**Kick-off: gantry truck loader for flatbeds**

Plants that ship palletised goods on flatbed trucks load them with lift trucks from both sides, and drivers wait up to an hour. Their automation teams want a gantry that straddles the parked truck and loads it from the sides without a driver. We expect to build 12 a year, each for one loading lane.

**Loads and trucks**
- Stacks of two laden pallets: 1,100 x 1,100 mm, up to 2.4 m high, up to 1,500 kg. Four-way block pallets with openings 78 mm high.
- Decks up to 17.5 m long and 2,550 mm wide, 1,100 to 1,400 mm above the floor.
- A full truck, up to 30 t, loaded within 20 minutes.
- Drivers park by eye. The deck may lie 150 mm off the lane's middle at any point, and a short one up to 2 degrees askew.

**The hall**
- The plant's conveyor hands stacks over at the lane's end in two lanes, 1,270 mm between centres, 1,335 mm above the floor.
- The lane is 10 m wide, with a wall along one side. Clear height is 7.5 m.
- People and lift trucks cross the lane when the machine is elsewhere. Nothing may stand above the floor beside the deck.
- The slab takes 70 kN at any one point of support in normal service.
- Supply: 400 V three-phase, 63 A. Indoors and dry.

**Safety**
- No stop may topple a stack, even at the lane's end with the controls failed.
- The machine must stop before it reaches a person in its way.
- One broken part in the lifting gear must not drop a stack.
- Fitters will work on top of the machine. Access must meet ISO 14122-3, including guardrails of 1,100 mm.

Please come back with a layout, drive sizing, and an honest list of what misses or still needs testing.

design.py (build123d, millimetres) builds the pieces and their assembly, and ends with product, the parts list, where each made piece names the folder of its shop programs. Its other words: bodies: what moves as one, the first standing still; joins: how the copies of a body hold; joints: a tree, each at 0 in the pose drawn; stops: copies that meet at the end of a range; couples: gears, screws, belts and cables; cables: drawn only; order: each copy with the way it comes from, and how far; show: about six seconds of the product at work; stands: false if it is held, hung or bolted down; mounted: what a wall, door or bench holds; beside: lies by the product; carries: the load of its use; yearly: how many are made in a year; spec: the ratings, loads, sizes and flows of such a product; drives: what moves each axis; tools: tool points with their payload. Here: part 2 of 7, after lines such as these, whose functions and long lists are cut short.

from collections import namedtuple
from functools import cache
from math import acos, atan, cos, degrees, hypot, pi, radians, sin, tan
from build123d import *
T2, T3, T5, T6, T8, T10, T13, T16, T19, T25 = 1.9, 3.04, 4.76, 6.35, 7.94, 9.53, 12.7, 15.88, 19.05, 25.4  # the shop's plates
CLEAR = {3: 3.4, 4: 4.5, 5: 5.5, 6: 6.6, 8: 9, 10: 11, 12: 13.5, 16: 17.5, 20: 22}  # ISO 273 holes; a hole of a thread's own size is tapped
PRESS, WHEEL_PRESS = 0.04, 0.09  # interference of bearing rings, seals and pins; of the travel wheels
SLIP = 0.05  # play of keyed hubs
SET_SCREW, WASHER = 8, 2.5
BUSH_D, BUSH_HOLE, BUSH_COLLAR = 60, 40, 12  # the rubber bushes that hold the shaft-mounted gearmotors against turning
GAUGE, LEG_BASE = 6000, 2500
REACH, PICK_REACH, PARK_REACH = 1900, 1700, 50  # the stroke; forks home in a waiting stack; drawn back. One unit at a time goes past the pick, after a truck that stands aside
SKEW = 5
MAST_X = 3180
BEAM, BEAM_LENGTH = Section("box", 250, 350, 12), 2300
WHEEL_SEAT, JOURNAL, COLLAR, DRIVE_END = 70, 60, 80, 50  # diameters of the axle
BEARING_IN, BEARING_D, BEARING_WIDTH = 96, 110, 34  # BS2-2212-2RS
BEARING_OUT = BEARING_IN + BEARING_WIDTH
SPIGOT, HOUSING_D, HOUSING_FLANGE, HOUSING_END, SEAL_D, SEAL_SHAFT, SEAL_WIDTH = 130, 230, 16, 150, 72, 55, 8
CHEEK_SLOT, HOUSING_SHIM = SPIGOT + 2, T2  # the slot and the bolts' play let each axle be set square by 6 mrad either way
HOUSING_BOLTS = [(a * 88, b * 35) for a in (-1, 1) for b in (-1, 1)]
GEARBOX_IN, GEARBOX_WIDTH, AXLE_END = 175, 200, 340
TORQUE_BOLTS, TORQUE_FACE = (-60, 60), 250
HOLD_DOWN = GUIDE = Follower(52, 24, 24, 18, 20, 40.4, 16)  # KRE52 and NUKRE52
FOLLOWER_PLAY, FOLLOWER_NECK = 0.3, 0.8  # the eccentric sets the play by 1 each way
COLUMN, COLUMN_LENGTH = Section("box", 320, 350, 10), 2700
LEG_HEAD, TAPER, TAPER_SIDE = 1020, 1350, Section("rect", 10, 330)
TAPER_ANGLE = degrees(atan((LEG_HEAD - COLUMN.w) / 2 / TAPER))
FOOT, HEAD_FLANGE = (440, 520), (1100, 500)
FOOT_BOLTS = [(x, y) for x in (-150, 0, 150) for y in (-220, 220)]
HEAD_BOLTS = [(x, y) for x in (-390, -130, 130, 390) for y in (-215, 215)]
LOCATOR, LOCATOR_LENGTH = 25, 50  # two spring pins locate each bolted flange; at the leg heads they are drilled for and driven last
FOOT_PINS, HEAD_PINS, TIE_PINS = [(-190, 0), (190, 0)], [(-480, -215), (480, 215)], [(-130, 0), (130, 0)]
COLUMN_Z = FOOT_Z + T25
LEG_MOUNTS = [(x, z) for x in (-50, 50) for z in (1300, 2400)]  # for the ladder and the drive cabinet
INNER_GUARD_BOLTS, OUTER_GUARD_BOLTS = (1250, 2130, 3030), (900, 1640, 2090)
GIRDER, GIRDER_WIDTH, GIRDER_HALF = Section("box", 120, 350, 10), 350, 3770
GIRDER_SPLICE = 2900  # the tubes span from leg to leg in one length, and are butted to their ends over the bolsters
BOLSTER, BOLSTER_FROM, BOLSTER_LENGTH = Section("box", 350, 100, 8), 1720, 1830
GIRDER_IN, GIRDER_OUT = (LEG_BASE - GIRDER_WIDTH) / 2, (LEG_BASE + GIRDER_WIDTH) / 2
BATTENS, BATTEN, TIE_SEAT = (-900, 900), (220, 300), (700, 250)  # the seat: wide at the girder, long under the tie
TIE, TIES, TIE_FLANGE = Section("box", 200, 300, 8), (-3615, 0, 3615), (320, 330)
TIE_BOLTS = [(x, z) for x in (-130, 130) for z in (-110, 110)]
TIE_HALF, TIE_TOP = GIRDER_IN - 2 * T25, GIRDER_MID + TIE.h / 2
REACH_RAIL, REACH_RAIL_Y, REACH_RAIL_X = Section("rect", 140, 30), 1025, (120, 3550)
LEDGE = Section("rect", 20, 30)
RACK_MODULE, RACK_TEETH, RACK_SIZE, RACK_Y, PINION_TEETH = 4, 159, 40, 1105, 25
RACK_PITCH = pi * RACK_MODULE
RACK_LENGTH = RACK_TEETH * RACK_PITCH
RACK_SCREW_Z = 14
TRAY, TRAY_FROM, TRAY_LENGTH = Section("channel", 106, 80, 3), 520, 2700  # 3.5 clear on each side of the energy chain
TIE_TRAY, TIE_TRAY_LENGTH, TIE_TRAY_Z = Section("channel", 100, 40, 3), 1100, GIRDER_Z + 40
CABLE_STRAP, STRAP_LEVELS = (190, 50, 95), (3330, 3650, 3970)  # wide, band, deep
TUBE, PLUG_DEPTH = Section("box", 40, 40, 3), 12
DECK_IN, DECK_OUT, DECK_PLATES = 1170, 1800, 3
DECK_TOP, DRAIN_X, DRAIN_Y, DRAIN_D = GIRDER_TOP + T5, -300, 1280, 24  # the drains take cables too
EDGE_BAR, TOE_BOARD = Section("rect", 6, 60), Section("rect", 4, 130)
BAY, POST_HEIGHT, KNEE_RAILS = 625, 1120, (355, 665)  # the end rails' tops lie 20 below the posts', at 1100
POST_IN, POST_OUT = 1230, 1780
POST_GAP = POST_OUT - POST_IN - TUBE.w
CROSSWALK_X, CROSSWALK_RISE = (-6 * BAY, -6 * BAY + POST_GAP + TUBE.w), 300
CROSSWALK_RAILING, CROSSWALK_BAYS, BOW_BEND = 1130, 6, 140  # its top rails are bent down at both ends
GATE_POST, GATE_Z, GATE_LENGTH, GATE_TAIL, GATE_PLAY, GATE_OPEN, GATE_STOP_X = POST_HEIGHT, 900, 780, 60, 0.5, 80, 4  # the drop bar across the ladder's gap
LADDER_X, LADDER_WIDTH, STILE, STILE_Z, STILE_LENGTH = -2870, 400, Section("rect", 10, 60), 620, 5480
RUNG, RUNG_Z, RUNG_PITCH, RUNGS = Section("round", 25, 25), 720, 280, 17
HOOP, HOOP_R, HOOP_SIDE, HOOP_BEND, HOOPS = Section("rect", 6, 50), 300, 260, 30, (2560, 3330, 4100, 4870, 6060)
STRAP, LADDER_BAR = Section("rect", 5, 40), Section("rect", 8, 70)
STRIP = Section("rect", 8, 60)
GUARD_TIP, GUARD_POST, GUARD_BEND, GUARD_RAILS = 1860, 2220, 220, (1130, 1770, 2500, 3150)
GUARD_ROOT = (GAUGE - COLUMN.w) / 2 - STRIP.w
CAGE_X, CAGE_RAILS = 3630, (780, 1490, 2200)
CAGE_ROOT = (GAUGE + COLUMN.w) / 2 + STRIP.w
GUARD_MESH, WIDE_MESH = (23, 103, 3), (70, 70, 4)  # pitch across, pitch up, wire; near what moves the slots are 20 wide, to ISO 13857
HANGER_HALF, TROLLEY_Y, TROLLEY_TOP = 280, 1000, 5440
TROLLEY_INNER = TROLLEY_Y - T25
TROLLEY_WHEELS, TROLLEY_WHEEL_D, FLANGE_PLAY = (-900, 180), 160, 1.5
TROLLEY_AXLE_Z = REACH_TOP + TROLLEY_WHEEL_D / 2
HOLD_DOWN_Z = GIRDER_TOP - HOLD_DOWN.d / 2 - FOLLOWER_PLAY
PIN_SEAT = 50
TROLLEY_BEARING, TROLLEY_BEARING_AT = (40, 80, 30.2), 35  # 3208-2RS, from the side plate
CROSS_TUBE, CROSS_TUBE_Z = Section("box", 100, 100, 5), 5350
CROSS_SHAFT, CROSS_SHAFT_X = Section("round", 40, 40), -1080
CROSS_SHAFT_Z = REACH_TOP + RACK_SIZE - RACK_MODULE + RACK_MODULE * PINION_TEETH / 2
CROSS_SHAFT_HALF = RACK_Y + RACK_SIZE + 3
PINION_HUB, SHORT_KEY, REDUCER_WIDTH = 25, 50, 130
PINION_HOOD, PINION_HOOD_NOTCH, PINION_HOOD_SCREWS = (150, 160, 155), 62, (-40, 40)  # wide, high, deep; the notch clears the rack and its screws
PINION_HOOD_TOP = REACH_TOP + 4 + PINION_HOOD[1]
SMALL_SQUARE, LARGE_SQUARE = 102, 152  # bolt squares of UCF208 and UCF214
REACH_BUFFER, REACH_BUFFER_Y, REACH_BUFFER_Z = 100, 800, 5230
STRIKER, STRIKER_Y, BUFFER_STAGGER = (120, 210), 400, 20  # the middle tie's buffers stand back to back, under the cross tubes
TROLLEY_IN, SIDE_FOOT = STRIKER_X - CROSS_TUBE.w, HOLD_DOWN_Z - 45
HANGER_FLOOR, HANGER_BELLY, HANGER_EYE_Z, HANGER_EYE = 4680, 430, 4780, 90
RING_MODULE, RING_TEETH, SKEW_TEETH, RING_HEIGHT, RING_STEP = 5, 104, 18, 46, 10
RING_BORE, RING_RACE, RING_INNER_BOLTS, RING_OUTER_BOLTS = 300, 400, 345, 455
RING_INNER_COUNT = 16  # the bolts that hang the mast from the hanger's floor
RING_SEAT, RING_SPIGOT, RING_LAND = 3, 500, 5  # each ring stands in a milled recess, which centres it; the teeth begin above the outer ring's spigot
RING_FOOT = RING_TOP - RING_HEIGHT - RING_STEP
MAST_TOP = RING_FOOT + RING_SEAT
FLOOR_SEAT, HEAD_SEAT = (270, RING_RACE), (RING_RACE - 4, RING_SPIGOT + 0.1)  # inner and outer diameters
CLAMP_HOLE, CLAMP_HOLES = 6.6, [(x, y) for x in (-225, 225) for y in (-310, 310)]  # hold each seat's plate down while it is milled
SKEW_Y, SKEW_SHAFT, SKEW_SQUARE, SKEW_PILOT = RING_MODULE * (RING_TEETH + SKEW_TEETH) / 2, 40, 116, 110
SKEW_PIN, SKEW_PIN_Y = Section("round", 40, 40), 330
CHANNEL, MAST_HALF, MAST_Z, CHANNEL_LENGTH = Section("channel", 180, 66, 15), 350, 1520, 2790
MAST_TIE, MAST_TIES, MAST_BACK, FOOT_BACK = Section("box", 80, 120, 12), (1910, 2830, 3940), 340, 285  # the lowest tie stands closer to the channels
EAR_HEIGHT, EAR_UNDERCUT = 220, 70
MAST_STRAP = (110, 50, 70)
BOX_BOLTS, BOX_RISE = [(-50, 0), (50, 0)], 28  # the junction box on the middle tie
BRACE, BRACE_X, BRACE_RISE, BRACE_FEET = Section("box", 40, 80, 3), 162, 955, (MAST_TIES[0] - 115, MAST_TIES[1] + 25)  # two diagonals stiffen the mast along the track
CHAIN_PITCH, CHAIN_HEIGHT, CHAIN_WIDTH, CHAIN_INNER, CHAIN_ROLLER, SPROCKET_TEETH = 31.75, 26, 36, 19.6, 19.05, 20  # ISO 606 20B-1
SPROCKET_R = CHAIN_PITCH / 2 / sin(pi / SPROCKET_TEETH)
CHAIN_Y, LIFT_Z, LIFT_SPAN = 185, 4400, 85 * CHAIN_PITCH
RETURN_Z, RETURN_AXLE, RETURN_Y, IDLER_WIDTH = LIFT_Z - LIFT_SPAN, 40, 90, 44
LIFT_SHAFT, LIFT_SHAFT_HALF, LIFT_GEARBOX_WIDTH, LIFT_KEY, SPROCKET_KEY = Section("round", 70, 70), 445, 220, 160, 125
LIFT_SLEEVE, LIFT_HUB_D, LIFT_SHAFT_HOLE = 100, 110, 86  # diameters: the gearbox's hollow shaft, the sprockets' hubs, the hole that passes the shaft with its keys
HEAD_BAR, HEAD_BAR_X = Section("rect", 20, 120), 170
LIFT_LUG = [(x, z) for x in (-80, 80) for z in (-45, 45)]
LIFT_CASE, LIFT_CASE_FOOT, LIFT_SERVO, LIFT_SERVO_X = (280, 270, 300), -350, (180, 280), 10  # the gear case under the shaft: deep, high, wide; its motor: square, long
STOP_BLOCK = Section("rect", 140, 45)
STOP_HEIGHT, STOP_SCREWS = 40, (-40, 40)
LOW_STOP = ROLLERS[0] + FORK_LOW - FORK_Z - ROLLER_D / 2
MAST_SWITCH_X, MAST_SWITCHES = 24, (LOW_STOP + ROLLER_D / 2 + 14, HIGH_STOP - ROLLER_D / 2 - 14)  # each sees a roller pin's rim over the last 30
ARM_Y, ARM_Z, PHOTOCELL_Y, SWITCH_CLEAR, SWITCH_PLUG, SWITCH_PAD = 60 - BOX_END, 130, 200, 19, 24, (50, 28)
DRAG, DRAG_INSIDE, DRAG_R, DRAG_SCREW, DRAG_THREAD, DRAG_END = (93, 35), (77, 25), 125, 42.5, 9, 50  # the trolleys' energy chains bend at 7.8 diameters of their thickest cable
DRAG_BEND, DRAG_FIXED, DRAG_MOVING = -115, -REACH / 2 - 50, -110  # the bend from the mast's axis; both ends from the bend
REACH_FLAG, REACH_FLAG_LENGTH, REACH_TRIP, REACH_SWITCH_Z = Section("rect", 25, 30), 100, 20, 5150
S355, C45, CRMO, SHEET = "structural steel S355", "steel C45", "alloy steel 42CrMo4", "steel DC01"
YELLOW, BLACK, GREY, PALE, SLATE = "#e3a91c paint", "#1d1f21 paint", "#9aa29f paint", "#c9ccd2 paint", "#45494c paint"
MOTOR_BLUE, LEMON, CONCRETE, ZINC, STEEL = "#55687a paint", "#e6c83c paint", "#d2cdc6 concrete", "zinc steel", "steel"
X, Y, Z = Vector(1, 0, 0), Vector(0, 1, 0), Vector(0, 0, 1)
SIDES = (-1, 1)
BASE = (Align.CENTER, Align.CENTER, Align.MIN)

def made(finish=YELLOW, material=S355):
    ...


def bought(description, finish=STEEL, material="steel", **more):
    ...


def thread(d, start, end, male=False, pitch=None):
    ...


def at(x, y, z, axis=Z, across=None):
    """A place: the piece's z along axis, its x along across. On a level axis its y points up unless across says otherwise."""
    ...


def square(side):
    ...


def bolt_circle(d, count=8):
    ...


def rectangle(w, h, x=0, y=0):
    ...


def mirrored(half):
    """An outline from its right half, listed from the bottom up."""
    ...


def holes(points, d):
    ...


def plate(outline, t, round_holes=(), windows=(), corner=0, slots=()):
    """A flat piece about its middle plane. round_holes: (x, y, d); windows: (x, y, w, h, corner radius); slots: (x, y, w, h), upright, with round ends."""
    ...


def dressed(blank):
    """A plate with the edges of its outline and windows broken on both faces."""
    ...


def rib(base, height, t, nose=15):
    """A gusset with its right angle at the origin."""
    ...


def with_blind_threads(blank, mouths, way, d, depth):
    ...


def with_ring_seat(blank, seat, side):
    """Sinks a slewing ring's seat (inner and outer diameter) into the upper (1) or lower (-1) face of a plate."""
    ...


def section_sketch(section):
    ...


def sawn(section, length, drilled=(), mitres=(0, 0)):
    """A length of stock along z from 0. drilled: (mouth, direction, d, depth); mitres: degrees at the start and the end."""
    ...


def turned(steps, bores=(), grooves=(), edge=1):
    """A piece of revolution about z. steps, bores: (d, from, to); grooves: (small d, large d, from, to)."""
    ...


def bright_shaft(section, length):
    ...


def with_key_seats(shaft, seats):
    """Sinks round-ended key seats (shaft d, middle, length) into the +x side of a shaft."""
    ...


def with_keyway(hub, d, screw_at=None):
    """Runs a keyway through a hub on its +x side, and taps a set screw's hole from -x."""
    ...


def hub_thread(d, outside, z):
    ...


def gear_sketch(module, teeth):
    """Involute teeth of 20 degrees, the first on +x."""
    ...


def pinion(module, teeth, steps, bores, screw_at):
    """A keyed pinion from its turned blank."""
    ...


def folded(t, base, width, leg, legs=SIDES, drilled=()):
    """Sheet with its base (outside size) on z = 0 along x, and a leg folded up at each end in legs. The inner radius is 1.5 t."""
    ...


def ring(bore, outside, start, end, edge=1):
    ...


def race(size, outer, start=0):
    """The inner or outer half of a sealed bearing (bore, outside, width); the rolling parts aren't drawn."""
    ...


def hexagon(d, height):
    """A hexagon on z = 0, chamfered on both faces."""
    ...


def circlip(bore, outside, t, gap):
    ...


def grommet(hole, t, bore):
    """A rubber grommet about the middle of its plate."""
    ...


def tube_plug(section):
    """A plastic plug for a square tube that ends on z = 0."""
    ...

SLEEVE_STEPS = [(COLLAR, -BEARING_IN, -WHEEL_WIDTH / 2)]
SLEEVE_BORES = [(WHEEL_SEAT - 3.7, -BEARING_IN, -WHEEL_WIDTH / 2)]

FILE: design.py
@made(STEEL, C45)
def make_axle_sleeve():
    return turned(SLEEVE_STEPS, SLEEVE_BORES)


HOUSING_BACK = BEAM.w / 2 + HOUSING_SHIM
HOUSING_FACE = HOUSING_BACK + HOUSING_FLANGE
HOUSING_STEPS = [(SPIGOT, BEARING_IN, HOUSING_BACK), (HOUSING_D, HOUSING_BACK, HOUSING_FACE), (120, HOUSING_FACE, HOUSING_END)]
HOUSING_BORES = [(BEARING_D - PRESS, BEARING_IN, BEARING_OUT), (98, BEARING_OUT, BEARING_OUT + 6), (SEAL_D - PRESS, BEARING_OUT + 6, HOUSING_END)]


@made(YELLOW, C45)
def make_bearing_housing():  # z from the wheel's middle
    with BuildPart() as part:
        add(turned(HOUSING_STEPS, HOUSING_BORES))
        with Locations(*HOUSING_BOLTS):
            Hole(CLEAR[16] / 2)
    return part.part


WHEEL_BEARING = "sealed spherical roller bearing BS2-2212-2RS, 60 x 110 x 34"


@bought(WHEEL_BEARING)
def make_wheel_bearing_inner():
    return race((JOURNAL, BEARING_D, BEARING_WIDTH), False, BEARING_IN)


@bought(WHEEL_BEARING)
def make_wheel_bearing_outer():
    return race((JOURNAL, BEARING_D, BEARING_WIDTH), True, BEARING_IN)


@bought("radial lip seal 55 x 72 x 8", "black rubber", "rubber NBR")
def make_lip_seal():
    lip = HOUSING_END - 3
    return turned([(SEAL_D, HOUSING_END - SEAL_WIDTH, HOUSING_END)], [(SEAL_D - 6, HOUSING_END - SEAL_WIDTH, lip), (SEAL_SHAFT, lip, HOUSING_END)], edge=0.5)


@bought("sealing cap 72 x 8", "black rubber", "rubber NBR")
def make_sealing_cap():
    return turned([(SEAL_D, HOUSING_END - SEAL_WIDTH, HOUSING_END)], edge=0.5)


FOLLOWER = "cam follower KRE52, roller 52 x 24, eccentric collar 24, stud M20 x 1.5"
GUIDE_FOLLOWER = "cam follower NUKRE52, roller 52 x 24, eccentric collar 24, stud M20 x 1.5"


def follower_stud(size):
    """A key sets its eccentric from either end."""
    top = FOLLOWER_NECK + size.width
    with BuildPart() as part:
        stud = [(size.thread, -size.stud, -size.collar), (size.hole - SLIP, -size.collar, 0)]
        add(turned([*stud, (1.5 * size.hole, 0, FOLLOWER_NECK), (size.hole + 4, FOLLOWER_NECK, top)], edge=0.3))
        with BuildSketch(Plane.XY.offset(top), Plane.XY.offset(6 - size.stud)):
            RegularPolygon(4, 6, major_radius=False)
        extrude(amount=-6, mode=Mode.SUBTRACT)
    return part.part


def follower_thread(size):
    return [thread(size.thread, (0, 0, -size.collar), (0, 0, -size.stud), male=True, pitch=1.5)]


def follower_roller(size):
    return ring(size.hole + 4.1, size.d, FOLLOWER_NECK + 0.1, FOLLOWER_NECK + size.width)


def follower_nut(size):
    with BuildPart() as part:
        add(hexagon(size.thread, size.nut))
        Hole(size.thread / 2)
    return part.part


@bought(FOLLOWER, threads=follower_thread(HOLD_DOWN))
def make_follower_stud():
    return follower_stud(HOLD_DOWN)


@bought(FOLLOWER)
def make_follower_roller():
    return follower_roller(HOLD_DOWN)


@bought("nut DIN 934 M20 x 1.5", ZINC, threads=[thread(HOLD_DOWN.thread, (0, 0, 0), (0, 0, HOLD_DOWN.nut), pitch=1.5)])
def make_follower_nut():
    return follower_nut(HOLD_DOWN)


@bought(GUIDE_FOLLOWER, threads=follower_thread(GUIDE))
def make_guide_stud():
    return follower_stud(GUIDE)


@bought(GUIDE_FOLLOWER)
def make_guide_roller():
    return follower_roller(GUIDE)


HOLD_DOWN_PARTS, GUIDE_PARTS = (make_follower_stud, make_follower_roller), (make_guide_stud, make_guide_roller)


def brake_motor(d, length):
    """An IEC motor along z: flange, ribbed stator, terminal box on +x, cowl over brake and fan, encoder."""
    stator = 0.5 * length
    with BuildPart() as part:
        add(turned([(d, 0, 18), (0.8 * d, 18, stator + 30), (0.94 * d, stator + 30, length - 50), (0.35 * d, length - 50, length)], edge=4))
        with Locations((0, 0, 30)), PolarLocations(0.42 * d, 16):
            Box(0.1 * d, 5, stator - 10, align=BASE)
        with Locations((0.48 * d, 0, 0.3 * length)):
            Box(0.3 * d, 0.55 * d, 0.6 * d)
    return part.part


def servo_motor(side, length):
    """A square servo motor along z, with brake, encoder cap and two sockets on +x."""
    with BuildPart() as part:
        with BuildSketch() as body:
            Rectangle(side, side)
            chamfer(body.vertices(), side / 6)
        extrude(amount=length - 35)
        Cylinder(0.42 * side, length, align=BASE)
        with Locations(*[at(side / 2, y, length - 60, X) for y in (-side / 6, side / 6)]):
            Cylinder(12, 25, align=BASE)
    return part.part


def hollow_shaft(bore, outside, start, end):
    """A gearbox's output sleeve, with a collar and set screw before its start."""
    return with_keyway(ring(bore + SLIP, outside, start - OUTPUT_COLLAR, end), bore, start - OUTPUT_COLLAR / 2)


OUTPUT_COLLAR = 23
TRAVEL_MOTOR = "geared brake motor 400 V 5.5 kW 11 A, bevel-helical 32:1, with encoder"


@bought(TRAVEL_MOTOR, SLATE, "cast iron", grams=112000, threads=[thread(16, (TORQUE_FACE, y, 0), (TORQUE_FACE - 35, y, 0)) for y in TORQUE_BOLTS])
def make_travel_gearmotor():  # about its hollow shaft, the motor along y
    with BuildPart() as part:
        with BuildSketch() as case:
            Polygon((-110, -115), (TORQUE_FACE, -115), (TORQUE_FACE, 200), (20, 200), (-110, 90), align=None)
            fillet(case.vertices(), 25)
            Circle(75.1 / 2, mode=Mode.SUBTRACT)
        extrude(amount=GEARBOX_WIDTH / 2, both=True)
        add(brake_motor(200, 650).moved(at(135, 200, 0, Y, X)))
        with Locations(*[at(TORQUE_FACE, y, 0, -X) for y in TORQUE_BOLTS]):
            Cylinder(8, 35, align=BASE, mode=Mode.SUBTRACT)
    return part.part


@bought(TRAVEL_MOTOR, threads=[hub_thread(DRIVE_END, 75, GEARBOX_IN - OUTPUT_COLLAR / 2)])
def make_travel_output():
    return hollow_shaft(DRIVE_END, 75, GEARBOX_IN, GEARBOX_IN + GEARBOX_WIDTH)


# ================================================================ legs


@made()
def make_leg_foot():
    return plate(rectangle(*FOOT), T25, [(0, 0, 100), *holes(FOOT_BOLTS, CLEAR[20]), *holes(FOOT_PINS, LOCATOR)], corner=15)


@made()
def make_leg_column():  # -x faces the truck
    inner = [((-COLUMN.w / 2, 0, z - COLUMN_Z), X, 10, COLUMN.wall) for z in INNER_GUARD_BOLTS]
    outer = [((COLUMN.w / 2, 0, z - COLUMN_Z), -X, 10, COLUMN.wall) for z in OUTER_GUARD_BOLTS]
    mounts = [((x, COLUMN.h / 2, z - COLUMN_Z), -Y, 10, COLUMN.wall) for x, z in LEG_MOUNTS]
    return sawn(COLUMN, COLUMN_LENGTH, inner + outer + mounts)


@made()
def make_knee_plate():
    return plate(rectangle(COLUMN.w + 30, COLUMN.h + 6), T13, [(0, 0, 100)], corner=5)


@made()
def make_leg_face():
    return dressed(plate(mirrored([(COLUMN.w / 2, 0), (LEG_HEAD / 2, TAPER)]), T10))


TAPER_LENGTH = TAPER / cos(radians(TAPER_ANGLE))


@made()
def make_leg_side():
    return sawn(TAPER_SIDE, TAPER_LENGTH, mitres=(TAPER_ANGLE, TAPER_ANGLE))


@made()
def make_head_flange():
    return dressed(plate(rectangle(*HEAD_FLANGE), T25, [(0, 0, 100), *holes(HEAD_BOLTS, CLEAR[20]), *holes(HEAD_PINS, LOCATOR)], corner=15))


@made()
def make_foot_rib():
    return rib(58, 270, T13)


@made()
def make_head_rib():
    return rib(70, 95, T13)


# ================================================================ top frame


@made()
def make_girder_tube():  # two to a girder
    return sawn(GIRDER, 2 * GIRDER_SPLICE)


@made()
def make_girder_end_tube():  # butted on because the saw takes 6 m
    return sawn(GIRDER, GIRDER_HALF - GIRDER_SPLICE)


@made()
def make_batten():
    return plate(rectangle(*BATTEN), T10)


@made()
def make_tie_seat():  # the middle batten, flared toward +y under the tie beam, whose flange stands on it
    half, edge = BATTEN[0] / 2, GIRDER_WIDTH / 2
    return plate(mirrored([(half, -BATTEN[1] / 2), (half, edge - 100), (TIE_SEAT[0] / 2, edge - 100), (TIE_SEAT[0] / 2, edge), (TIE.w / 2, edge + TIE_SEAT[1])]), T10, corner=15)


@made()
def make_girder_cap():
    return dressed(plate(rectangle(GIRDER_WIDTH, GIRDER.h), T10, windows=[(0, 0, 80, 200, 30)], corner=2 * GIRDER.wall))


@made()
def make_girder_diaphragm():  # ties the two tubes together
    return plate(rectangle(GIRDER_WIDTH - 2 * GIRDER.w, GIRDER.h - 60), T10, windows=[(0, 0, 70, 160, 30)])


@made()
def make_bolster():
    return sawn(BOLSTER, BOLSTER_LENGTH)


@made()
def make_pedestal():
    return sawn(BOLSTER, LEG_HEAD)


@made()
def make_bolster_cap():
    return plate(rectangle(BOLSTER.w - 6, BOLSTER.h - 6), T6, [(0, 0, 11)], corner=2 * BOLSTER.wall - 3)


@made()
def make_tie_pad():
    return plate(rectangle(*TIE_FLANGE), T25, [*holes(TIE_BOLTS, 20), *holes(TIE_PINS, LOCATOR)], corner=10)


@made()
def make_tie_flange():  # down to the girder's underside
    drop = (GIRDER.h - TIE_FLANGE[1]) / 2
    return plate(rectangle(TIE_FLANGE[0], TIE_FLANGE[1] + drop, y=-drop / 2), T25, [(0, 0, 80), *holes(TIE_BOLTS, CLEAR[20]), *holes(TIE_PINS, LOCATOR)], corner=10)


@made()
def make_tie_beam():
    return sawn(TIE, 2 * TIE_HALF)


@made()
def make_buffer_post():
    high = REACH_BUFFER_Z - TIE_TOP
    return plate(mirrored([(130, 0), (75, high + 55)]), T25, [(s * BUFFER_STAGGER, high, 16) for s in SIDES])


@bought("rubber buffer 100 x 100, stud M16", "black rubber", "rubber", threads=[thread(16, (0, 0, 0), (0, 0, -24), male=True)])
def make_reach_buffer():
    return turned([(16, -24, 0), (100, 0, 30), (84, 30, REACH_BUFFER)], edge=2)


@made(STEEL)
def make_reach_rail():
    return sawn(REACH_RAIL, REACH_RAIL_X[1] - REACH_RAIL_X[0])


RACK_HOLES = [RACK_LENGTH / 2 + (k - 2.5) * 370 for k in range(6)]


@made(STEEL)
def make_rack_ledge():
    return sawn(LEDGE, RACK_LENGTH, [((LEDGE.w / 2, RACK_SCREW_Z - LEDGE.h / 2, z), -X, 8, LEDGE.w) for z in RACK_HOLES])


@bought("hardened and ground gear rack, module 4, 40 x 40", "blackened steel")
def make_rack():  # along x from the middle of a gap, teeth toward +y
    line, lean = RACK_SIZE - RACK_MODULE, tan(radians(20))
    root, crest = RACK_PITCH / 4 + 1.25 * RACK_MODULE * lean, RACK_PITCH / 4 - RACK_MODULE * lean
    floor = line - 1.25 * RACK_MODULE
    tooth = [(-root, floor), (-crest, RACK_SIZE), (crest, RACK_SIZE), (root, floor)]
    teeth = [((k + 0.5) * RACK_PITCH + x, y) for k in range(RACK_TEETH) for x, y in tooth]
    outline = [(0, 0), (RACK_LENGTH, 0), (RACK_LENGTH, floor), *reversed(teeth), (0, floor)]
    return plate(outline, RACK_SIZE, [(x, RACK_SCREW_Z, CLEAR[8]) for x in RACK_HOLES])


@made()
def make_chain_tray():
    return sawn(TRAY, TRAY_LENGTH, [((s * DRAG_SCREW, 0, MAST_X + DRAG_BEND + DRAG_FIXED + 20 - TRAY_FROM), Y, CLEAR[4], TRAY.wall) for s in SIDES])


@made()
def make_tie_tray():
    return sawn(TIE_TRAY, TIE_TRAY_LENGTH)


@made(material="mild steel S235")
def make_cable_strap():
    return folded(T3, *CABLE_STRAP)


# ================================================================ walkways

BRACKET_OUT = DECK_OUT - EDGE_BAR.w - GIRDER_OUT
DECK_LENGTH = 2 * GIRDER_HALF / DECK_PLATES


@made()
def make_walkway_bracket():
    return plate([(0, 0), (0, -320), (50, -320), (BRACKET_OUT, -EDGE_BAR.h), (BRACKET_OUT, 0)], T13)


@made()
def make_edge_bar():
    return sawn(EDGE_BAR, GIRDER_HALF)


@made()
def make_deck_plate():
    return plate(rectangle(DECK_LENGTH - 1, DECK_OUT - DECK_IN), T5, [(DRAIN_X, s * ((DECK_IN + DECK_OUT) / 2 - DRAIN_Y), DRAIN_D) for s in SIDES])


@bought("cable grommet for a hole of 24", "black rubber", "rubber EPDM")
def make_deck_grommet():
    return grommet(DRAIN_D, T5, 14)


@made()
def make_post():
    return sawn(TUBE, POST_HEIGHT)


def rail_length(bays):
    return bays * BAY + TUBE.w / 2


@made()
def make_long_handrail():
    return sawn(TUBE, rail_length(6))


@made()
def make_middle_handrail():
    return sawn(TUBE, rail_length(5))


@made()
def make_short_handrail():
    return sawn(TUBE, rail_length(4))


@made()
def make_long_toe_board():
    return sawn(TOE_BOARD, rail_length(6))


@made()
def make_middle_toe_board():
    return sawn(TOE_BOARD, rail_length(5))


@made()
def make_short_toe_board():
    return sawn(TOE_BOARD, rail_length(4))


@made()
def make_end_rail():
    return sawn(TUBE, POST_GAP)


END_RAILS = [DECK_TOP + z - TUBE.h - 20 for z in KNEE_RAILS] + [DECK_TOP + POST_HEIGHT - TUBE.h]
CORNER_POST, TALL_POST = POST_HEIGHT + TUBE.h, CROSSWALK_RISE + CROSSWALK_RAILING - TUBE.h / 2
BOW_DROP = CROSSWALK_RISE + CROSSWALK_RAILING - CORNER_POST
CROSSWALK_POST, CROSSWALK_LENGTH, CROSSWALK_BAY = TALL_POST - CROSSWALK_RISE - T5, 2 * POST_IN - TUBE.w - 20, 2 * POST_IN / CROSSWALK_BAYS


@made()
def make_tall_post():
    return sawn(TUBE, TALL_POST)


@made()
def make_corner_post():
    return sawn(TUBE, CORNER_POST)


def bow(half):
    """A top rail along x, with both ends bent down along -y."""
    with BuildPart() as part:
        with BuildLine() as line:
            FilletPolyline((-half, -BOW_DROP), (-half, 0), (half, 0), (half, -BOW_DROP), radius=BOW_BEND)
        sweep(at(-half, -BOW_DROP, 0, Y) * section_sketch(TUBE), path=line.wire())
    return part.part


@made(material="mild steel S235")
def make_outer_bow():
    return bow(POST_OUT)


@made(material="mild steel S235")
def make_inner_bow():
    return bow(POST_IN)


@made()
def make_crosswalk_rail():  # carries the deck
    return sawn(TUBE, 2 * POST_IN - TUBE.w)


@made()
def make_crosswalk_knee_rail():
    return sawn(TUBE, CROSSWALK_BAY - TUBE.w)


@made()
def make_crosswalk_post():
    return sawn(TUBE, CROSSWALK_POST)


@made()
def make_crosswalk_toe_board():
    return sawn(TOE_BOARD, CROSSWALK_LENGTH)


def pivot_hole(z):
    return [((0, c * TUBE.h / 2, z), -c * Y, CLEAR[12], TUBE.wall) for c in SIDES]


@made()
def make_gate_post():
    return sawn(TUBE, GATE_POST, pivot_hole(GATE_Z))


@made()
def make_drop_bar():  # falls shut by its weight onto a switch; lifting it stops the machine until it is reset from the floor
    return sawn(TUBE, GATE_LENGTH, pivot_hole(GATE_TAIL))


@bought("tube plug 40 x 40", YELLOW.replace("paint", "plastic"), "LDPE")
def make_rail_plug():
    return tube_plug(TUBE)


@made()
def make_crosswalk_deck():
    return dressed(plate(rectangle(POST_GAP + 2 * TUBE.w + 10, CROSSWALK_LENGTH), T5))


# ================================================================ ladder and guards

STILE_OUT = LADDER_WIDTH / 2 + STILE.w
LADDER_ARM = DECK_OUT + STILE.h - GIRDER_OUT - 10
LADDER_OFFSET = LADDER_X + GAUGE / 2


@made("#b9b3a2 paint")
def make_stile():
    return sawn(STILE, STILE_LENGTH)


@made("#b9b3a2 paint")
def make_rung():
    return sawn(RUNG, LADDER_WIDTH)


@made(material="mild steel S235")
def make_ladder_bracket():  # flat bar
    bolts = [((x - LADDER_OFFSET, 0, 0), Z, CLEAR[10]) for x in sorted({x for x, z in LEG_MOUNTS})]
    return folded(LADDER_BAR.w, 2 * (STILE_OUT + LADDER_BAR.w), LADDER_BAR.h, LADDER_ARM, drilled=bolts)


@made(material="mild steel S235")
def make_cage_hoop():  # from stile to stile, bulging toward +y
    middle = HOOP_BEND + HOOP_SIDE
    with BuildPart() as part:
        with BuildLine() as line:
            FilletPolyline((STILE_OUT, 0), (HOOP_R, 0), (HOOP_R, middle), radius=HOOP_BEND)
            ThreePointArc((HOOP_R, middle), (0, middle + HOOP_R), (-HOOP_R, middle))
            FilletPolyline((-HOOP_R, middle), (-HOOP_R, 0), (-STILE_OUT, 0), radius=HOOP_BEND)
        with BuildSketch(Plane.YZ.offset(STILE_OUT)):
            Rectangle(HOOP.w, HOOP.h)
        sweep(path=line.wire())
    return part.part


STRAP_LENGTH = HOOPS[-1] - HOOPS[0] + HOOP.h


@made()
def make_cage_strap():
    return sawn(STRAP, STRAP_LENGTH)


INNER_STRIP_Z, INNER_STRIP = GUARD_RAILS[0] - 50, GUARD_RAILS[-1] - GUARD_RAILS[0] + 100
OUTER_STRIP_Z, OUTER_STRIP = CAGE_RAILS[0] - 50, CAGE_RAILS[-1] - CAGE_RAILS[0] + 100
LOOP_OUT, LOOP_DOWN = GUARD_ROOT - GUARD_TIP, GUARD_RAILS[3] - GUARD_RAILS[1] + TUBE.h / 2
GUARD_POST_LENGTH, FOOT_RAIL_LENGTH = GUARD_RAILS[-1] - GUARD_RAILS[0] + TUBE.h, GUARD_ROOT - GUARD_POST + TUBE.w / 2
CAGE_HEIGHT, CAGE_ARM = CAGE_RAILS[-1] - CAGE_RAILS[0] + TUBE.h, CAGE_X - TUBE.w / 2 - CAGE_ROOT


@made()
def make_inner_guard_strip():
    return sawn(STRIP, INNER_STRIP, [((STRIP.w / 2, 0, z - INNER_STRIP_Z), -X, CLEAR[10], STRIP.w) for z in INNER_GUARD_BOLTS])


@made()
def make_outer_guard_strip():
    return sawn(STRIP, OUTER_STRIP, [((STRIP.w / 2, 0, z - OUTER_STRIP_Z), -X, CLEAR[10], STRIP.w) for z in OUTER_GUARD_BOLTS])


@made(material="mild steel S235")
def make_guard_loop():  # along x from the leg, then down along -y
    with BuildPart() as part:
        with BuildLine() as line:
            FilletPolyline((0, 0), (LOOP_OUT, 0), (LOOP_OUT, -LOOP_DOWN), radius=GUARD_BEND)
        sweep(Plane.YZ * section_sketch(TUBE), path=line.wire())
    return part.part


@made()
def make_guard_rail():
    return sawn(TUBE, LOOP_OUT - TUBE.w / 2)


@made()
def make_guard_foot_rail():
    return sawn(TUBE, FOOT_RAIL_LENGTH)


@made()
def make_guard_post():
    return sawn(TUBE, GUARD_POST_LENGTH)


@made()
def make_outer_guard_arm():
    return sawn(TUBE, CAGE_ARM)


@made()
def make_outer_guard_post():
    return sawn(TUBE, CAGE_HEIGHT)


@made()
def make_outer_guard_rail():
    return sawn(TUBE, LEG_BASE - TUBE.w)


def wire_mesh(size, across, up):
    """Welded mesh of so many openings, drawn in one plane."""
    wide, high, wire = size
    rim = Rectangle(across * wide + wire, up * high + wire).wire()
    openings = [place * Wire.make_rect(wide - wire, high - wire) for place in GridLocations(wide, high, across, up)]
    with BuildPart() as part:
        extrude(Face(rim, openings), wire, dir=Z, clean=False)
    return part.part


@bought("welded steel mesh, openings 20 x 100, wire 3, panel 463 x 1445", YELLOW)
def make_end_mesh():
    return wire_mesh(GUARD_MESH, 20, 14)


@bought("welded steel mesh, openings 20 x 100, wire 3, panel 1199 x 1445", YELLOW)
def make_side_mesh():
    return wire_mesh(GUARD_MESH, 52, 14)


# ================================================================ trolley


@made()
def make_trolley_side():  # x from the mast's axis, y from the bed
    outline = [(TROLLEY_IN, 5220), (-1020, 5220), (-960, SIDE_FOOT), (HANGER_HALF, SIDE_FOOT), (HANGER_HALF, TROLLEY_TOP), (TROLLEY_IN, TROLLEY_TOP)]
    nuts = [(x, HOLD_DOWN_Z, 46) for x in TROLLEY_WHEELS]
    pins = [(x, TROLLEY_AXLE_Z, PIN_SEAT + 0.5) for x in TROLLEY_WHEELS]
    shaft = [(CROSS_SHAFT_X, CROSS_SHAFT_Z, 56), *[(CROSS_SHAFT_X + a, CROSS_SHAFT_Z + b, CLEAR[12]) for a, b in square(SMALL_SQUARE)]]
    return dressed(plate(outline, T25, [*pins, *nuts, *shaft, (0, REACH_SWITCH_Z, SWITCH_PLUG), *[(CROSS_SHAFT_X + a, PINION_HOOD_TOP + 20, 8) for a in PINION_HOOD_SCREWS]]))


@made()
def make_reach_flag():  # works a trolley's switch at the very end of its stroke
    return sawn(REACH_FLAG, REACH_FLAG_LENGTH)


@made()
def make_chain_bracket():  # tows the energy chain
    return with_blind_threads(plate(rectangle(DRAG_END, DRAG[0]), T25), [(0, s * DRAG_SCREW, -T25 / 2) for s in SIDES], Z, 4, DRAG_THREAD)


ENERGY_CHAIN = "energy chain, inside 77 x 25, bend radius 125, with end brackets"
DRAG_FLOOR = -DRAG_R - DRAG[1] / 2


@bought(ENERGY_CHAIN, "black plastic", "PA6-GF30", grams=1600, threads=[thread(4, (DRAG_FIXED + 20, DRAG_FLOOR, s * DRAG_SCREW), (DRAG_FIXED + 20, DRAG_FLOOR + 10, s * DRAG_SCREW)) for s in SIDES])
def make_energy_chain():  # about its bend. It rolls off link by link behind its towed end; drawn as one band that stays in the tray
    with BuildPart() as part:
        for (wide, high), mode in ((DRAG, Mode.ADD), (DRAG_INSIDE, Mode.SUBTRACT)):
            with BuildSketch():
                with Locations((DRAG_FIXED, 0)):
                    SlotCenterToCenter(-2 * DRAG_FIXED, 2 * DRAG_R + high)
                    SlotCenterToCenter(-2 * DRAG_FIXED, 2 * DRAG_R - high, mode=Mode.SUBTRACT)
                    Rectangle(2 * REACH, 4 * DRAG_R, align=(Align.MAX, Align.CENTER), mode=Mode.SUBTRACT)
                with Locations((DRAG_MOVING + DRAG_END + 0.5, 0)):
                    Rectangle(2 * REACH, 2 * DRAG_R, align=(Align.MAX, Align.MIN), mode=Mode.SUBTRACT)
            extrude(amount=wide / 2, both=True, mode=mode)
        with Locations(*[at(DRAG_FIXED + 20, DRAG_FLOOR, s * DRAG_SCREW, Y) for s in SIDES]):
            Cylinder(2, 10, align=BASE, mode=Mode.SUBTRACT)
    return part.part


@bought(ENERGY_CHAIN, "black plastic", "PA6-GF30", grams=80)
def make_energy_chain_end():
    with BuildPart() as part:
        Box(DRAG_END, *DRAG)
        Box(DRAG_END, *DRAG_INSIDE, mode=Mode.SUBTRACT)
        with GridLocations(0, 2 * DRAG_SCREW, 1, 2):
            Hole(CLEAR[4] / 2)
    return part.part


@made()
def make_trolley_cross_tube():
    return sawn(CROSS_TUBE, 2 * TROLLEY_INNER)


@made()
def make_reach_striker():
    return plate(rectangle(*STRIKER), T19, corner=8)


@made()
def make_roller_pad():
    return plate(rectangle(70, 56), T19, [(0, 0, HOLD_DOWN.hole)], corner=5)


@made(BLACK)
def make_hanger_web():
    outline = mirrored([(HANGER_BELLY, HANGER_FLOOR), (TROLLEY_INNER, SIDE_FOOT), (TROLLEY_INNER, TROLLEY_TOP)])
    return dressed(plate(outline, T13, [(0, HANGER_EYE_Z, HANGER_EYE)]))


@bought("cable grommet for a hole of 90", "black rubber", "rubber EPDM")
def make_hanger_grommet():
    return grommet(HANGER_EYE, T13, 78)


HANGER_INSIDE = 2 * (HANGER_HALF - T13)

HANGER_RUN, HANGER_RISE = TROLLEY_INNER - HANGER_BELLY, SIDE_FOOT - HANGER_FLOOR


@made(BLACK)
def make_hanger_slope():
    return plate(rectangle(round(hypot(HANGER_RUN, HANGER_RISE)) - 30, HANGER_INSIDE), T10)


@made(BLACK)
def make_hanger_top():
    return plate(rectangle(HANGER_INSIDE, 450), T10, [(0, 0, 120)])


@made(BLACK)
def make_hanger_floor():  # the skew drive on +y, the slot of the hard stop on -y
    swing = 2 * SKEW_PIN_Y * sin(radians(SKEW + 0.5)) + SKEW_PIN.w
    drive = [(0, SKEW_Y, SKEW_PILOT + SLIP), *[(a, SKEW_Y + b, 10) for a, b in square(SKEW_SQUARE)]]
    ring_holes = [(0, 0, FLOOR_SEAT[0]), *holes(bolt_circle(RING_INNER_BOLTS, RING_INNER_COUNT), CLEAR[16]), *holes(CLAMP_HOLES, CLAMP_HOLE)]
    blank = plate(rectangle(2 * HANGER_HALF + 30, 2 * HANGER_BELLY + 30), T25, drive + ring_holes, [(0, -SKEW_PIN_Y, swing, SKEW_PIN.w + 8, 15)], corner=15)
    return with_ring_seat(dressed(blank), FLOOR_SEAT, -1)


TROLLEY_BEARING_END = TROLLEY_BEARING_AT + TROLLEY_BEARING[2]
TROLLEY_PIN_STEPS = [(PIN_SEAT, -T25 + 4, 0), (56, 0, 20), (50, 20, TROLLEY_BEARING_AT), (TROLLEY_BEARING[0] + PRESS / 2, TROLLEY_BEARING_AT, TROLLEY_BEARING_END + 7)]
TROLLEY_PIN_GROOVE = [(37.5, 41, TROLLEY_BEARING_END, TROLLEY_BEARING_END + 1.85)]  # DIN 471
TREAD_FROM = REACH_RAIL_Y - TROLLEY_Y - FLANGE_PLAY
TROLLEY_WHEEL_STEPS = [(TROLLEY_WHEEL_D + 30, 7, TREAD_FROM), (TROLLEY_WHEEL_D, TREAD_FROM, 78)]
TROLLEY_WHEEL_BORES = [(70, 7, TROLLEY_BEARING_AT), (TROLLEY_BEARING[1] - PRESS / 2, TROLLEY_BEARING_AT, 78)]
TROLLEY_WHEEL_GROOVE = [(79, 83.5, TROLLEY_BEARING_END, TROLLEY_BEARING_END + 2.65)]  # DIN 472


@made(STEEL)
def make_trolley_pin():  # z from the side plate's outer face
    return turned(TROLLEY_PIN_STEPS, grooves=TROLLEY_PIN_GROOVE)


@made(STEEL, CRMO)
def make_trolley_wheel():
    return turned(TROLLEY_WHEEL_STEPS, TROLLEY_WHEEL_BORES, TROLLEY_WHEEL_GROOVE)


@bought("sealed double-row ball bearing 3208-2RS, 40 x 80 x 30.2")
def make_trolley_bearing_inner():
    return race(TROLLEY_BEARING, False, TROLLEY_BEARING_AT)


@bought("sealed double-row ball bearing 3208-2RS, 40 x 80 x 30.2")
def make_trolley_bearing_outer():
    return race(TROLLEY_BEARING, True, TROLLEY_BEARING_AT)


@bought("circlip DIN 471 40 x 1.75", "blackened steel", "spring steel", flexible=True)
def make_small_circlip():
    return circlip(37.5, 47, 1.75, 5)


@bought("circlip DIN 472 80 x 2.5", "blackened steel", "spring steel", flexible=True)
def make_bore_circlip():
    return circlip(71, 83.5, 2.5, 14)


PINION_MID = RACK_Y + RACK_SIZE - (RACK_SIZE + PINION_HUB) / 2
REDUCER_MID = TROLLEY_INNER - REDUCER_WIDTH / 2
COUPLING, COUPLING_SCREW = (70, 130), 35
CROSS_SHAFT_KEYS = [(40, CROSS_SHAFT_HALF - y, SHORT_KEY) for y in (PINION_MID, REDUCER_MID, COUPLING_SCREW)]
REACH_PINION_STEPS = [(70, -PINION_HUB, 0), (RACK_MODULE * (PINION_TEETH + 2), 0, RACK_SIZE - 2)]
REACH_PINION_BORES = [(CROSS_SHAFT.w + SLIP, -PINION_HUB, RACK_SIZE - 2)]


@made(STEEL, C45)
def make_cross_shaft():  # from its pinion's end; two are coupled, so that gearmotor and bearing come out between the girders
    return with_key_seats(bright_shaft(CROSS_SHAFT, CROSS_SHAFT_HALF - 2), CROSS_SHAFT_KEYS)


@bought("rigid sleeve coupling, bore 40 with keyway", "blackened steel", threads=[hub_thread(40, COUPLING[0], s * COUPLING_SCREW) for s in SIDES])
def make_shaft_coupling():
    sleeve = ring(CROSS_SHAFT.w + SLIP, COUPLING[0], -COUPLING[1] / 2, COUPLING[1] / 2)
    return with_keyway(with_keyway(sleeve, 40, -COUPLING_SCREW), 40, COUPLING_SCREW)


@made(STEEL, CRMO)
def make_reach_pinion():
    return pinion(RACK_MODULE, PINION_TEETH, REACH_PINION_STEPS, REACH_PINION_BORES, -PINION_HUB / 2)


@made(material="mild steel S235")
def make_pinion_hood():  # its face toward the walkway on z = 0, y up
    wide, high, deep = PINION_HOOD
    with BuildPart() as part:
        add(folded(T3, wide, high, deep - 1))
        with Locations((0, -high / 2, 0)):
            Box(2 * wide, RACK_SIZE, PINION_HOOD_NOTCH, align=(Align.CENTER, Align.MIN, Align.MIN), mode=Mode.SUBTRACT)
    return part.part


@made(material="mild steel S235")
def make_pinion_hood_top():  # its leg is screwed to the trolley's side
    wide, high, deep = PINION_HOOD
    return folded(T3, deep, wide, 35, legs=(1,), drilled=[((deep / 2, y, 20), -X, CLEAR[8]) for y in PINION_HOOD_SCREWS])


def flange_unit(side, boss, bolts, d, flange, bore, height):
    """The cast housing of a square flange bearing, with the bearing's outer ring."""
    with BuildPart() as part:
        with BuildSketch():
            RectangleRounded(side, side, (side - bolts) / 2)
        extrude(amount=flange)
        Cylinder(boss / 2, height, align=BASE)
        Hole(bore / 2 + 0.05)
        with Locations(*square(bolts)):
            Hole(d / 2)
    return part.part


def bearing_insert(d, outside, length):
    """The wide inner ring of a flange bearing, with its set screw near the outer end."""
    with BuildPart() as part:
        add(ring(d + 0.02, outside, 2, length))
        with Locations(at(0, 0, length - 7, -X)):
            Cylinder(SET_SCREW / 2, outside, align=BASE, mode=Mode.SUBTRACT)
    return part.part


SMALL_FLANGE, LARGE_FLANGE = 15, 22
SMALL_BEARING_SIDE, SMALL_BEARING_BOSS = 130, 110
SMALL_UNIT, LARGE_UNIT = (40, 56, 51), (LIFT_SHAFT.w, 88, 75)  # bore, inner ring, length


@bought("sealed flange bearing UCF208", SLATE, "cast iron")
def make_small_flange_bearing():
    return flange_unit(SMALL_BEARING_SIDE, SMALL_BEARING_BOSS, SMALL_SQUARE, 16, SMALL_FLANGE, SMALL_UNIT[1], 36)


@bought("sealed flange bearing UCF208", threads=[hub_thread(*SMALL_UNIT[:2], SMALL_UNIT[2] - 7)])
def make_small_bearing_insert():
    return bearing_insert(*SMALL_UNIT)


@bought("sealed flange bearing UCF214", SLATE, "cast iron")
def make_large_flange_bearing():
    return flange_unit(193, 160, LARGE_SQUARE, 19, LARGE_FLANGE, LARGE_UNIT[1], 54)


@bought("sealed flange bearing UCF214", threads=[hub_thread(*LARGE_UNIT[:2], LARGE_UNIT[2] - 7)])
def make_large_bearing_insert():
    return bearing_insert(*LARGE_UNIT)


REACH_MOTOR = "servo motor 400 V 2 kW 4.5 A with brake and absolute encoder, on a parallel-shaft gearbox 45:1"
REACH_MOTOR_AT, REACH_MOTOR_LENGTH = 150, 250
GEARBOX_THREADS = [thread(12, (x, y, 0), (x, y, 28)) for x, y in square(SMALL_SQUARE)]
OUTPUT_THREADS = [hub_thread(40, 60, -REDUCER_WIDTH - OUTPUT_COLLAR / 2)]


def parallel_gearmotor(wide):
    """Its flange on z = 0, the motor toward +y."""
    with BuildPart() as part:
        with BuildSketch():
            with Locations((0, REACH_MOTOR_AT / 2)):
                RectangleRounded(wide, REACH_MOTOR_AT + wide, 45)
            Circle(60.1 / 2, mode=Mode.SUBTRACT)
        extrude(amount=REDUCER_WIDTH)
        add(servo_motor(135, REACH_MOTOR_LENGTH).moved(Pos(0, REACH_MOTOR_AT, REDUCER_WIDTH)))
        with Locations(*square(SMALL_SQUARE)):
            Cylinder(6, 28, align=BASE, mode=Mode.SUBTRACT)
    return part.part


@bought(REACH_MOTOR, "#2c3036 paint", "cast iron", grams=36000, threads=GEARBOX_THREADS)
def make_reach_gearmotor():
    return parallel_gearmotor(170)


@bought(REACH_MOTOR, threads=OUTPUT_THREADS)
def make_reach_output():  # z from the flange, away from the motor
    return hollow_shaft(40, 60, -REDUCER_WIDTH, -2)


# ================================================================ skew

SLEWING_RING = "sealed four-point slewing ring bearing 300 x 530 x 56, outer teeth module 5"


@bought(SLEWING_RING, "blackened steel", threads=[thread(16, (x, y, 0), (x, y, -RING_HEIGHT)) for x, y in bolt_circle(RING_INNER_BOLTS, RING_INNER_COUNT)])
def make_slewing_ring_inner():  # down from its seat
    with BuildPart() as part:
        add(ring(RING_BORE, RING_RACE - 0.1, -RING_HEIGHT, 0))
        with Locations(*bolt_circle(RING_INNER_BOLTS, RING_INNER_COUNT)):
            Hole(8)
    return part.part


@bought(SLEWING_RING, "blackened steel", threads=[thread(16, (x, y, 0), (x, y, RING_HEIGHT)) for x, y in bolt_circle(RING_OUTER_BOLTS)])
def make_slewing_ring_outer():  # up from its seat
    with BuildPart() as part:
        extrude(gear_sketch(RING_MODULE, RING_TEETH).moved(Pos(0, 0, RING_LAND)), RING_HEIGHT - RING_LAND, dir=Z)
        Cylinder(RING_SPIGOT / 2, RING_LAND, align=BASE)
        Hole(RING_RACE / 2)
        with Locations(*bolt_circle(RING_OUTER_BOLTS)):
            Hole(8)
    return part.part


SKEW_MOTOR = "servo motor 400 V 0.75 kW 2 A with brake and absolute encoder, on a planetary gearbox 175:1"
SKEW_FACE, SKEW_HUB, SKEW_SHOULDER, PILOT_DEPTH = 40, 28, 50, 5
SKEW_PINION_Z, SKEW_SCREW = RING_FOOT + RING_LAND, SKEW_FACE + SKEW_HUB / 2
SKEW_PINION_STEPS = [(RING_MODULE * (SKEW_TEETH + 2), 0, SKEW_FACE), (66, SKEW_FACE, SKEW_FACE + SKEW_HUB)]
SKEW_PINION_BORES = [(SKEW_SHAFT + SLIP, 0, SKEW_FACE + SKEW_HUB)]
SKEW_KEY, SKEW_KEY_Z = 63, SKEW_PINION_Z + (SKEW_FACE + SKEW_HUB) / 2  # 102 MPa on its flank at the rated torque


@bought(SKEW_MOTOR, "#2c3036 paint", grams=17000)
def make_skew_gearmotor():  # its flange on z = 0
    with BuildPart() as part:
        with BuildSketch():
            RectangleRounded(142, 142, 12)
            with Locations(*square(SKEW_SQUARE)):
                Circle(CLEAR[10] / 2, mode=Mode.SUBTRACT)
        extrude(amount=14)
        add(turned([(SKEW_PILOT, -PILOT_DEPTH, 0), (120, 0, 170)]))
        add(servo_motor(85, 190).moved(Pos(0, 0, 170)))
        with Locations((0, 0, -PILOT_DEPTH)):
            Cylinder((SKEW_SHOULDER + 0.1) / 2, 52 + PILOT_DEPTH, align=BASE, mode=Mode.SUBTRACT)
    return part.part


@bought(SKEW_MOTOR)
def make_skew_output():
    low = SKEW_PINION_Z - HANGER_FLOOR
    shoulder = low + SKEW_PINION_STEPS[-1][2]
    return with_key_seats(turned([(SKEW_SHAFT, low, shoulder), (SKEW_SHOULDER, shoulder, 51.9)]), [(SKEW_SHAFT, SKEW_KEY_Z - HANGER_FLOOR, SKEW_KEY)])


@made(STEEL, CRMO)
def make_skew_pinion():
    return pinion(RING_MODULE, SKEW_TEETH, SKEW_PINION_STEPS, SKEW_PINION_BORES, SKEW_SCREW)


SKEW_PIN_LENGTH = round(HANGER_FLOOR - MAST_TOP) - 3


@made(BLACK)
def make_skew_stop_pin():
    return sawn(SKEW_PIN, SKEW_PIN_LENGTH)


# ================================================================ mast

HEAD_UNDER = MAST_TOP - T25
STOP_Z = LOW_STOP - STOP_HEIGHT / 2


@made(BLACK)
def make_mast_channel():
    stop = [((x, 0, STOP_Z - MAST_Z), Y, CLEAR[12], CHANNEL.wall) for x in STOP_SCREWS]
    switches = [((MAST_SWITCH_X, 0, z - MAST_Z), Y, 18, CHANNEL.wall) for z in MAST_SWITCHES]
    return sawn(CHANNEL, CHANNEL_LENGTH, stop + switches)


@made(BLACK)
def make_mast_cheek():  # about the lift shaft
    outline = mirrored([(80, -210), (250, 20), (250, HEAD_UNDER - LIFT_Z)])
    return plate(outline, T19, [(0, 0, LIFT_SHAFT_HOLE), *holes(square(LARGE_SQUARE), 16)])


@made(BLACK)
def make_mast_head():
    round_holes = [*holes(bolt_circle(RING_OUTER_BOLTS), CLEAR[16]), *holes(LIFT_LUG, BUSH_HOLE), *holes(CLAMP_HOLES, CLAMP_HOLE)]
    return with_ring_seat(plate(rectangle(540, 2 * MAST_HALF + 70), T25, round_holes, corner=30), HEAD_SEAT, 1)


@made(BLACK)
def make_mast_head_bar():  # leads the load's moment from the cheeks to the ring
    return sawn(HEAD_BAR, 2 * MAST_HALF)


def mast_ear(back):
    """About the middle of its tie tube's height."""
    top = MAST_TIE.h / 2
    return plate([(-60, top - EAR_HEIGHT), (back - EAR_UNDERCUT, top - EAR_HEIGHT), (back, -top - 5), (back, top + 5), (-60, top + 5)], T16)


@made(BLACK)
def make_mast_ear():
    return mast_ear(MAST_BACK)


@made(BLACK)
def make_mast_foot_ear():
    return mast_ear(FOOT_BACK)


@made(BLACK)
def make_mast_tie():
    drilled = [((-MAST_TIE.w / 2, -BOX_RISE, MAST_HALF + y), X, 12, MAST_TIE.wall) for y, z in BOX_BOLTS]
    return sawn(MAST_TIE, 2 * MAST_HALF, drilled)


BRACE_LENGTH, BRACE_MITRE = hypot(2 * MAST_HALF, BRACE_RISE), degrees(atan(BRACE_RISE / 2 / MAST_HALF))


@made(BLACK)
def make_mast_brace():  # from ear to ear, close behind the channels
    return sawn(BRACE, BRACE_LENGTH, mitres=(BRACE_MITRE, BRACE_MITRE))


@made(BLACK, "mild steel S235")
def make_mast_cable_strap():  # the cables from the loop are tied to it
    return folded(T3, *MAST_STRAP)


@made(BLACK)
def make_upper_stop():
    return sawn(STOP_BLOCK, STOP_HEIGHT)


@made(BLACK)
def make_lower_stop():  # screwed in after the inner frame
    return sawn(STOP_BLOCK, STOP_HEIGHT, [((x, STOP_BLOCK.h / 2, STOP_HEIGHT / 2), -Y, 12, STOP_BLOCK.h) for x in STOP_SCREWS])


LIFT_MOTOR = "servo motor 400 V 7.5 kW 15 A with brake and absolute encoder, on a bevel-helical gearbox 150:1"
LUG_TOP = HEAD_UNDER - BUSH_COLLAR - LIFT_Z


@bought(LIFT_MOTOR, MOTOR_BLUE, "cast iron", grams=115000, threads=[thread(16, (x, LUG_TOP, z), (x, LUG_TOP - 35, z)) for x, z in LIFT_LUG])
def make_lift_gearmotor():  # the gear case about its hollow shaft, y up
    with BuildPart() as part:
        with BuildSketch() as case:
            Polygon((-112, -200), (140, -200), (140, 120), (-112, 120), align=None)
            fillet(case.vertices(), 35)
            Circle((LIFT_SLEEVE + 0.1) / 2, mode=Mode.SUBTRACT)
        extrude(amount=LIFT_GEARBOX_WIDTH / 2, both=True)
        with Locations((0, LUG_TOP, 0)):
            Box(220, 80, 150, align=(Align.CENTER, Align.MAX, Align.CENTER))
        with BuildSketch(Plane.XZ.offset(-LIFT_CASE_FOOT)):
            with Locations((LIFT_SERVO_X, 0)):
                RectangleRounded(LIFT_CASE[0], LIFT_CASE[2], 25)
        extrude(amount=-LIFT_CASE[1])
        with Locations(*[at(x, LUG_TOP, z, -Y) for x, z in LIFT_LUG]):
            Cylinder(8, 35, align=BASE, mode=Mode.SUBTRACT)
    return part.part


@bought(LIFT_MOTOR, BLACK, grams=27000)
def make_lift_servo():
    return servo_motor(*LIFT_SERVO)


@bought(LIFT_MOTOR, threads=[hub_thread(LIFT_SHAFT.w, LIFT_SLEEVE, -LIFT_GEARBOX_WIDTH / 2 - OUTPUT_COLLAR / 2)])
def make_lift_output():
    return hollow_shaft(LIFT_SHAFT.w, LIFT_SLEEVE, -LIFT_GEARBOX_WIDTH / 2, LIFT_GEARBOX_WIDTH / 2)


SPROCKET_HUB, LIFT_HUB, SPROCKET_SCREW = (-20, 45), (-45, 85), 33
SPROCKET_MID = sum(SPROCKET_HUB) / 2
# 9.6 kN on a chain press its key's flank with 59 MPa, the drive's rated pull with 98
LIFT_SHAFT_KEYS = [(LIFT_SHAFT.w, LIFT_SHAFT_HALF, LIFT_KEY), *[(LIFT_SHAFT.w, LIFT_SHAFT_HALF + s * (CHAIN_Y + sum(LIFT_HUB) / 2), SPROCKET_KEY) for s in SIDES]]


@made(STEEL, CRMO)
def make_lift_shaft():
    return with_key_seats(bright_shaft(LIFT_SHAFT, 2 * LIFT_SHAFT_HALF), LIFT_SHAFT_KEYS)


def sprocket(bore, hub=0, ends=(-20, 20)):
    """A 20B sprocket about the middle of its teeth, with a shoulder each side under the chain's plates."""
    shoulder, tip, half = 2 * SPROCKET_R - CHAIN_HEIGHT - 0.1, SPROCKET_R + 7.5, CHAIN_INNER / 2 - 0.6
    steps = [(hub, ends[0], -20), (shoulder, -20, -half), (2 * tip, -half, half), (shoulder, half, 20), (hub, 20, ends[1])]
    with BuildPart() as part:
        add(turned([(d, start, end) for d, start, end in steps if end > start], [(bore, *ends)], edge=0.5))
        with BuildSketch():
            with PolarLocations(SPROCKET_R, SPROCKET_TEETH):
                Circle(CHAIN_ROLLER / 2 + 0.1)
                Polygon((-3, -9), (10, -15), (10, 15), (-3, 9), align=None)
        extrude(amount=half, both=True, mode=Mode.SUBTRACT)
    return part.part


@bought("chain sprocket 20B-1, 20 teeth, hub 130 long, bore 70 with keyway", "blackened steel", threads=[hub_thread(LIFT_SHAFT.w, LIFT_HUB_D, SPROCKET_SCREW)])
def make_lift_sprocket():
    return with_keyway(sprocket(LIFT_SHAFT.w + SLIP, LIFT_HUB_D, LIFT_HUB), LIFT_SHAFT.w, SPROCKET_SCREW)


IDLER = "idler sprocket 20B-1, 20 teeth, with sealed ball bearing, bore 40"


@bought(IDLER, "blackened steel")
def make_idler_sprocket():
    return sprocket(58.1)


@bought(IDLER)
def make_idler_bearing():
    return ring(RETURN_AXLE, 58, -IDLER_WIDTH / 2, IDLER_WIDTH / 2)


def roller_chain(span):
    """A closed 20B chain round two sprockets, the second at x = span. Its plates are drawn as two bands."""
    with BuildPart() as part:
        with BuildSketch(Plane.XY.offset(CHAIN_INNER / 2), Plane.XY.offset(-CHAIN_WIDTH / 2)):
            with Locations((span / 2, 0)):
                SlotCenterToCenter(span, 2 * SPROCKET_R + CHAIN_HEIGHT)
                SlotCenterToCenter(span, 2 * SPROCKET_R - CHAIN_HEIGHT, mode=Mode.SUBTRACT)
        extrude(amount=(CHAIN_WIDTH - CHAIN_INNER) / 2)
        with Locations((span / 2, 0)), GridLocations(CHAIN_PITCH, 2 * SPROCKET_R, round(span / CHAIN_PITCH) - 3, 2):
            Cylinder(CHAIN_ROLLER / 2, CHAIN_INNER)
    return part.part


LIFT_CHAIN = "roller chain 20B-1, 190 links, endless, three of them with K2 attachments, in matched pairs"


@bought(LIFT_CHAIN, "blackened steel")
def make_lift_chain():  # breaks at 95 kN, ten times its share of the load
    return roller_chain(LIFT_SPAN)
